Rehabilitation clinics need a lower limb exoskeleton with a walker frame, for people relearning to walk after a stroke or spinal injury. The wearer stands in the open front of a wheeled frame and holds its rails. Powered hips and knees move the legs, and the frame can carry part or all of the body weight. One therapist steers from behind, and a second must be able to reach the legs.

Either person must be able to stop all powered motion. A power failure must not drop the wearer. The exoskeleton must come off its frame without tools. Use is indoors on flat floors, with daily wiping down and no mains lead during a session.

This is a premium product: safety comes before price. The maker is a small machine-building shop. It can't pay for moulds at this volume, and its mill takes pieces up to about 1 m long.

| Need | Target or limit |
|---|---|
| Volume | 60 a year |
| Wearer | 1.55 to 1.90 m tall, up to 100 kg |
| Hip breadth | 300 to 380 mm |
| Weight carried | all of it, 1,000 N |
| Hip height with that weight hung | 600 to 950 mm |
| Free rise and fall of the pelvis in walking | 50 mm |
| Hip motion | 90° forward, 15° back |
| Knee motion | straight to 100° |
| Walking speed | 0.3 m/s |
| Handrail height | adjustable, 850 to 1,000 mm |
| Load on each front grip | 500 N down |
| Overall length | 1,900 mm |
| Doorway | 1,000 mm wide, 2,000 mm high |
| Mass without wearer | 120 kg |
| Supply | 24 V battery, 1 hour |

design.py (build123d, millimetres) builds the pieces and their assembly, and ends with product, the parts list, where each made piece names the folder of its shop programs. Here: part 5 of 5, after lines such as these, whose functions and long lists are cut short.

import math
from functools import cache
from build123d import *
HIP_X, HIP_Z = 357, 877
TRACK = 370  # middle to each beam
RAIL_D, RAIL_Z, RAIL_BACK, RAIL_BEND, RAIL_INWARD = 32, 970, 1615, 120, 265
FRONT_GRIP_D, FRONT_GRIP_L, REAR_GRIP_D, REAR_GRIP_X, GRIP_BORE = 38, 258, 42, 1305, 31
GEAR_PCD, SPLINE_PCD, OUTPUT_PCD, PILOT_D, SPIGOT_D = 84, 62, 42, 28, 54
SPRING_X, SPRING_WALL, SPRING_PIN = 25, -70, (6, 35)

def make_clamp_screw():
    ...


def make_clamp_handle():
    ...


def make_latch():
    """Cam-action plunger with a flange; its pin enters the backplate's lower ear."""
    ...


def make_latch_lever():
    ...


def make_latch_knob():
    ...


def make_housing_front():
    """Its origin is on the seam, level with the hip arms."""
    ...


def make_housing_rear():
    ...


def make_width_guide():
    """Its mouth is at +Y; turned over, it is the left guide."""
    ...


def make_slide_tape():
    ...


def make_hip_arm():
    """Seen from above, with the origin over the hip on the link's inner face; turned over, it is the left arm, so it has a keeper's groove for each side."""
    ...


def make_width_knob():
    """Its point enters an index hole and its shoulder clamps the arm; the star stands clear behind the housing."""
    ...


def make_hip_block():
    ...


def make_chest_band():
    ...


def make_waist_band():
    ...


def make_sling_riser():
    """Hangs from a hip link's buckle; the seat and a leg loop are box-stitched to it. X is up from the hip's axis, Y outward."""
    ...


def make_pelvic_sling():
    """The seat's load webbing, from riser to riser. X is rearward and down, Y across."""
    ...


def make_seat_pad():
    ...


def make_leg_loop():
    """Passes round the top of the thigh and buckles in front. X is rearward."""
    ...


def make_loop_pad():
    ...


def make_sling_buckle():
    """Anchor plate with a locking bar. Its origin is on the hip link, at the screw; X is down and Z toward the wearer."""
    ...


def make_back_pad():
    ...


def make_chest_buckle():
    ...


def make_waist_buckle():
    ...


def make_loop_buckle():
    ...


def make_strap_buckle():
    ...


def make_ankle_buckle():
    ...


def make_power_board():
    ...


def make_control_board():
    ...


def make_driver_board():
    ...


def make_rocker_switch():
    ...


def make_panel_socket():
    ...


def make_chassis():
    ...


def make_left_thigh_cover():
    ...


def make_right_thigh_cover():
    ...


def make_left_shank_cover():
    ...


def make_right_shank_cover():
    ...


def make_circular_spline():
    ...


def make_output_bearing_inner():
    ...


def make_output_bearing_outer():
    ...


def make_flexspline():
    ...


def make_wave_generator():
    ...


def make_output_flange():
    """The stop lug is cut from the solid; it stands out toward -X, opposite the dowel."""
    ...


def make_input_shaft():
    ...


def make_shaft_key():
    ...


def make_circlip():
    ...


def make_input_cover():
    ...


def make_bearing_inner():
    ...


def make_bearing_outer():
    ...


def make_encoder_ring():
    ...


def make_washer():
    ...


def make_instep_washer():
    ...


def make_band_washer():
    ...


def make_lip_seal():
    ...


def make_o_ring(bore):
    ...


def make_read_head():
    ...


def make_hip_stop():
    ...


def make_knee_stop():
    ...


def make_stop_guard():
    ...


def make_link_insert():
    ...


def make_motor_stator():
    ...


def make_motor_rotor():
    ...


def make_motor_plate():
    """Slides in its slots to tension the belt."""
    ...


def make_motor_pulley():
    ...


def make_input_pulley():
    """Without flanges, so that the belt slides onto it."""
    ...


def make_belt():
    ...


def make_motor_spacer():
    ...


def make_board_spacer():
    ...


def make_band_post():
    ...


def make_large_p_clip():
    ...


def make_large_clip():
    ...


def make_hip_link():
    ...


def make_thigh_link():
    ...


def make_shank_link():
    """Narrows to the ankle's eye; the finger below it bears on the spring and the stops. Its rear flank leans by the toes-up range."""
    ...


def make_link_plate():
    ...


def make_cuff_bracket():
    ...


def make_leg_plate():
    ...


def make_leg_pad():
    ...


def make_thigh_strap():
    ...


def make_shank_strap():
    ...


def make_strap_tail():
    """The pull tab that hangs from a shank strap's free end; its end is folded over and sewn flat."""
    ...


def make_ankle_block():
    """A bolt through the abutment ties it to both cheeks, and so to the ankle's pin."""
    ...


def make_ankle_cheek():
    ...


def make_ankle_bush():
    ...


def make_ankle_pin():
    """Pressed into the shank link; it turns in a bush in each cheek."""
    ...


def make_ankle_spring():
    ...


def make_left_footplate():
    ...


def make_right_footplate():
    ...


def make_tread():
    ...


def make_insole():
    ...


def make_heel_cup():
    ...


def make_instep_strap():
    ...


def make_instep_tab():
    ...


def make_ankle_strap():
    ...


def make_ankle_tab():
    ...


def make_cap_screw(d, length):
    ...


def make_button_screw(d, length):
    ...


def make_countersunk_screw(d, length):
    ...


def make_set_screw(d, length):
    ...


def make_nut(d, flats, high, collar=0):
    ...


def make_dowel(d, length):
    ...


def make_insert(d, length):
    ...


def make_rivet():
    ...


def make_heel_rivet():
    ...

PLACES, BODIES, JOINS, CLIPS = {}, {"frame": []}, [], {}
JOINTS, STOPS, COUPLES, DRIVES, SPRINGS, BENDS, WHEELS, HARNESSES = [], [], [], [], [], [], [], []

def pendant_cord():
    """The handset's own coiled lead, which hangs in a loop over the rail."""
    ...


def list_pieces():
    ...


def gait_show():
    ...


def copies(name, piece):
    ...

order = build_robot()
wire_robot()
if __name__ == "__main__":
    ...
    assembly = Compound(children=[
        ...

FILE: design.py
        *copies("Width guide", make_width_guide()),  # Width guide
        *copies("Slide tape", make_slide_tape()),  # Slide tape
        *copies("Large clip", make_large_clip()),  # Large clip
        *copies("Band post", make_band_post()),  # Band post
        *copies("Board spacer", make_board_spacer()),  # Board spacer
        *copies("Power board", make_power_board()),  # Power board
        *copies("Control board", make_control_board()),  # Control board
        *copies("Housing front", make_housing_front()),  # Housing front
        *copies("Rocker switch", make_rocker_switch()),  # Rocker switch
        *copies("Dock socket", make_panel_socket()),  # Dock socket
        *copies("Hip arm", make_hip_arm()),  # Hip arm
        *copies("Large P clip", make_large_p_clip()),  # Large P clip
        *copies("Width knob", make_width_knob()),  # Width knob
        *copies("Hip block", make_hip_block()),  # Hip block
        *copies("Hip link", make_hip_link()),  # Hip link
        *copies("Chassis", make_chassis()),  # Chassis
        *copies("Hip stop", make_hip_stop()),  # Hip stop
        *copies("Stop guard", make_stop_guard()),  # Stop guard
        *copies("Link insert", make_link_insert()),  # Link insert
        *copies("Read head", make_read_head()),  # Read head
        *copies("Circular spline", make_circular_spline()),  # Circular spline
        *copies("Wave generator", make_wave_generator()),  # Wave generator
        *copies("Output bearing inner", make_output_bearing_inner()),  # Output bearing inner
        *copies("Output bearing outer", make_output_bearing_outer()),  # Output bearing outer
        *copies("Flexspline", make_flexspline()),  # Flexspline
        *copies("Encoder ring", make_encoder_ring()),  # Encoder ring
        *copies("Input shaft", make_input_shaft()),  # Input shaft
        *copies("Shaft key", make_shaft_key()),  # Shaft key
        *copies("Circlip", make_circlip()),  # Circlip
        *copies("Bearing inner", make_bearing_inner()),  # Bearing inner
        *copies("Bearing outer", make_bearing_outer()),  # Bearing outer
        *copies("Input cover", make_input_cover()),  # Input cover
        *copies("Lip seal", make_lip_seal()),  # Lip seal
        *copies("Output flange", make_output_flange()),  # Output flange
        *copies("Input pulley", make_input_pulley()),  # Input pulley
        *copies("Motor spacer", make_motor_spacer()),  # Motor spacer
        *copies("Motor stator", make_motor_stator()),  # Motor stator
        *copies("Motor rotor", make_motor_rotor()),  # Motor rotor
        *copies("Motor plate", make_motor_plate()),  # Motor plate
        *copies("Motor pulley", make_motor_pulley()),  # Motor pulley
        *copies("Belt", make_belt()),  # Belt
        *copies("Driver board", make_driver_board()),  # Driver board
        *copies("Thigh link", make_thigh_link()),  # Thigh link
        *copies("Link plate", make_link_plate()),  # Link plate
        *copies("Knee stop", make_knee_stop()),  # Knee stop
        *copies("Shank link", make_shank_link()),  # Shank link
        *copies("Ankle bush", make_ankle_bush()),  # Ankle bush
        *copies("Ankle block", make_ankle_block()),  # Ankle block
        *copies("Left footplate", make_left_footplate()),  # Left footplate
        *copies("Ankle spring", make_ankle_spring()),  # Ankle spring
        *copies("Ankle cheek", make_ankle_cheek()),  # Ankle cheek
        *copies("Washer", make_washer()),  # Washer
        *copies("Ankle pin", make_ankle_pin()),  # Ankle pin
        *copies("Heel cup", make_heel_cup()),  # Heel cup
        *copies("Insole", make_insole()),  # Insole
        *copies("Instep strap", make_instep_strap()),  # Instep strap
        *copies("Instep tab", make_instep_tab()),  # Instep tab
        *copies("Ankle strap", make_ankle_strap()),  # Ankle strap
        *copies("Ankle tab", make_ankle_tab()),  # Ankle tab
        *copies("Ankle buckle", make_ankle_buckle()),  # Ankle buckle
        *copies("Heel rivet", make_heel_rivet()),  # Heel rivet
        *copies("Instep washer", make_instep_washer()),  # Instep washer
        *copies("Tread", make_tread()),  # Tread
        *copies("Right footplate", make_right_footplate()),  # Right footplate
        *copies("Left thigh cover", make_left_thigh_cover()),  # Left thigh cover
        *copies("Left shank cover", make_left_shank_cover()),  # Left shank cover
        *copies("Right thigh cover", make_right_thigh_cover()),  # Right thigh cover
        *copies("Right shank cover", make_right_shank_cover()),  # Right shank cover
        *copies("Cuff bracket", make_cuff_bracket()),  # Cuff bracket
        *copies("Thigh strap", make_thigh_strap()),  # Thigh strap
        *copies("Leg plate", make_leg_plate()),  # Leg plate

        *copies("Rivet", make_rivet()),  # Rivet
        *copies("Leg pad", make_leg_pad()),  # Leg pad
        *copies("Strap buckle", make_strap_buckle()),  # Strap buckle
        *copies("Shank strap", make_shank_strap()),  # Shank strap
        *copies("Strap tail", make_strap_tail()),  # Strap tail
        *copies("Housing rear", make_housing_rear()),  # Housing rear
        *copies("Chest band", make_chest_band()),  # Chest band
        *copies("Waist band", make_waist_band()),  # Waist band
        *copies("Band washer", make_band_washer()),  # Band washer
        *copies("Back pad", make_back_pad()),  # Back pad
        *copies("Chest buckle", make_chest_buckle()),  # Chest buckle
        *copies("Waist buckle", make_waist_buckle()),  # Waist buckle
        *copies("Sling buckle", make_sling_buckle()),  # Sling buckle
        *copies("Pelvic sling", make_pelvic_sling()),  # Pelvic sling
        *copies("Seat pad", make_seat_pad()),  # Seat pad
        *copies("Sling riser", make_sling_riser()),  # Sling riser
        *copies("Leg loop", make_leg_loop()),  # Leg loop
        *copies("Loop pad", make_loop_pad()),  # Loop pad
        *copies("Loop buckle", make_loop_buckle()),  # Loop buckle
        *copies("Clamp screw", make_clamp_screw()),  # Clamp screw
        *copies("Clamp handle", make_clamp_handle()),  # Clamp handle
        *copies("Latch", make_latch()),  # Latch
        *copies("Latch lever", make_latch_lever()),  # Latch lever
        *copies("Latch knob", make_latch_knob()),  # Latch knob
        *copies("Panel nut", make_nut(8, 13, 4)),  # Panel nut
        *copies("Gear seal", make_o_ring(74.5)),  # Gear seal
        *copies("Flange seal", make_o_ring(SPIGOT_D)),  # Flange seal
        *copies("Lock nut M5", make_nut(5, 8, 4.7, 1.5)),  # Lock nut M5
        *copies("Lock nut M10", make_nut(10, 16, 8.4, 3)),  # Lock nut M10
        *copies("Button screw M4x10", make_button_screw(4, 10)),  # Button screw M4x10
        *copies("Button screw M4x12", make_button_screw(4, 12)),  # Button screw M4x12
        *copies("Button screw M4x6", make_button_screw(4, 6)),  # Button screw M4x6
        *copies("Button screw M4x8", make_button_screw(4, 8)),  # Button screw M4x8
        *copies("Button screw M5x16", make_button_screw(5, 16)),  # Button screw M5x16
        *copies("Button screw M5x40", make_button_screw(5, 40)),  # Button screw M5x40
        *copies("Button screw M6x8", make_button_screw(6, 8)),  # Button screw M6x8
        *copies("Button screw M6x12", make_button_screw(6, 12)),  # Button screw M6x12
        *copies("Button screw M6x22", make_button_screw(6, 22)),  # Button screw M6x22
        *copies("Button screw M6x25", make_button_screw(6, 25)),  # Button screw M6x25
        *copies("Button screw M8x20", make_button_screw(8, 20)),  # Button screw M8x20
        *copies("Cap screw M3x12", make_cap_screw(3, 12)),  # Cap screw M3x12
        *copies("Cap screw M3x20", make_cap_screw(3, 20)),  # Cap screw M3x20
        *copies("Cap screw M3x30", make_cap_screw(3, 30)),  # Cap screw M3x30
        *copies("Cap screw M3x5", make_cap_screw(3, 5)),  # Cap screw M3x5
        *copies("Cap screw M3x8", make_cap_screw(3, 8)),  # Cap screw M3x8
        *copies("Cap screw M4x10", make_cap_screw(4, 10)),  # Cap screw M4x10
        *copies("Cap screw M4x12", make_cap_screw(4, 12)),  # Cap screw M4x12
        *copies("Cap screw M5x16", make_cap_screw(5, 16)),  # Cap screw M5x16
        *copies("Cap screw M6x14", make_cap_screw(6, 14)),  # Cap screw M6x14
        *copies("Cap screw M6x20", make_cap_screw(6, 20)),  # Cap screw M6x20
        *copies("Cap screw M6x60", make_cap_screw(6, 60)),  # Cap screw M6x60
        *copies("Cap screw M8x14", make_cap_screw(8, 14)),  # Cap screw M8x14
        *copies("Cap screw M8x20", make_cap_screw(8, 20)),  # Cap screw M8x20
        *copies("Cap screw M8x25", make_cap_screw(8, 25)),  # Cap screw M8x25
        *copies("Cap screw M8x45", make_cap_screw(8, 45)),  # Cap screw M8x45
        *copies("Countersunk screw M4x8", make_countersunk_screw(4, 8)),  # Countersunk screw M4x8
        *copies("Countersunk screw M6x20", make_countersunk_screw(6, 20)),  # Countersunk screw M6x20
        *copies("Countersunk screw M6x25", make_countersunk_screw(6, 25)),  # Countersunk screw M6x25
        *copies("Countersunk screw M6x35", make_countersunk_screw(6, 35)),  # Countersunk screw M6x35
        *copies("Dowel 5x20", make_dowel(5, 20)),  # Dowel 5x20
        *copies("Dowel 6x35", make_dowel(*SPRING_PIN)),  # Dowel 6x35
        *copies("Dowel 6x100", make_dowel(6, 100)),  # Dowel 6x100
        *copies("Insert M3x6", make_insert(3, 6)),  # Insert M3x6
        *copies("Set screw M4x8", make_set_screw(4, 8)),  # Set screw M4x8
        *copies("Set screw M4x4", make_set_screw(4, 4)),  # Set screw M4x4
    ])
    product = {
        "name": "Lower limb rehabilitation exoskeleton with walker frame",
        "yearly": 60,
        "pieces": list_pieces(),
        "bodies": BODIES,
        "joins": JOINS,  # the welds are MIG fillets, dressed where they show
        "joints": JOINTS,
        "stops": STOPS,
        "couples": COUPLES,
        "drives": DRIVES,
        "springs": SPRINGS,
        "bends": BENDS,
        "slings": [["Pelvic sling-1", "left hip arm", "right hip arm"]],
        "rolls": {"along": [-1, 0, 0], "wheels": WHEELS},
        "tools": [{"on": "Backplate-1", "at": [HIP_X, 0, HIP_Z], "payload_kg": 100}],  # the wearer
        "carries": [{"on": ["Pelvic sling-1"], "newtons": 1000}],  # the wearer's whole weight
        "harnesses": HARNESSES,
        "cables": [pendant_cord()],
        "order": order,
        "show": gait_show(),
        "spec": {
            "grams": 103300,
            "volts": 24,
            "run_hours": 1,
            "loads": [{"on": "Handrail-1", "newtons": 500, "way": [0, 0, -1], "at": [FRONT_GRIP_L / 2, -TRACK, RAIL_Z]}],  # the wearer props his weight on both grips
        },
    }
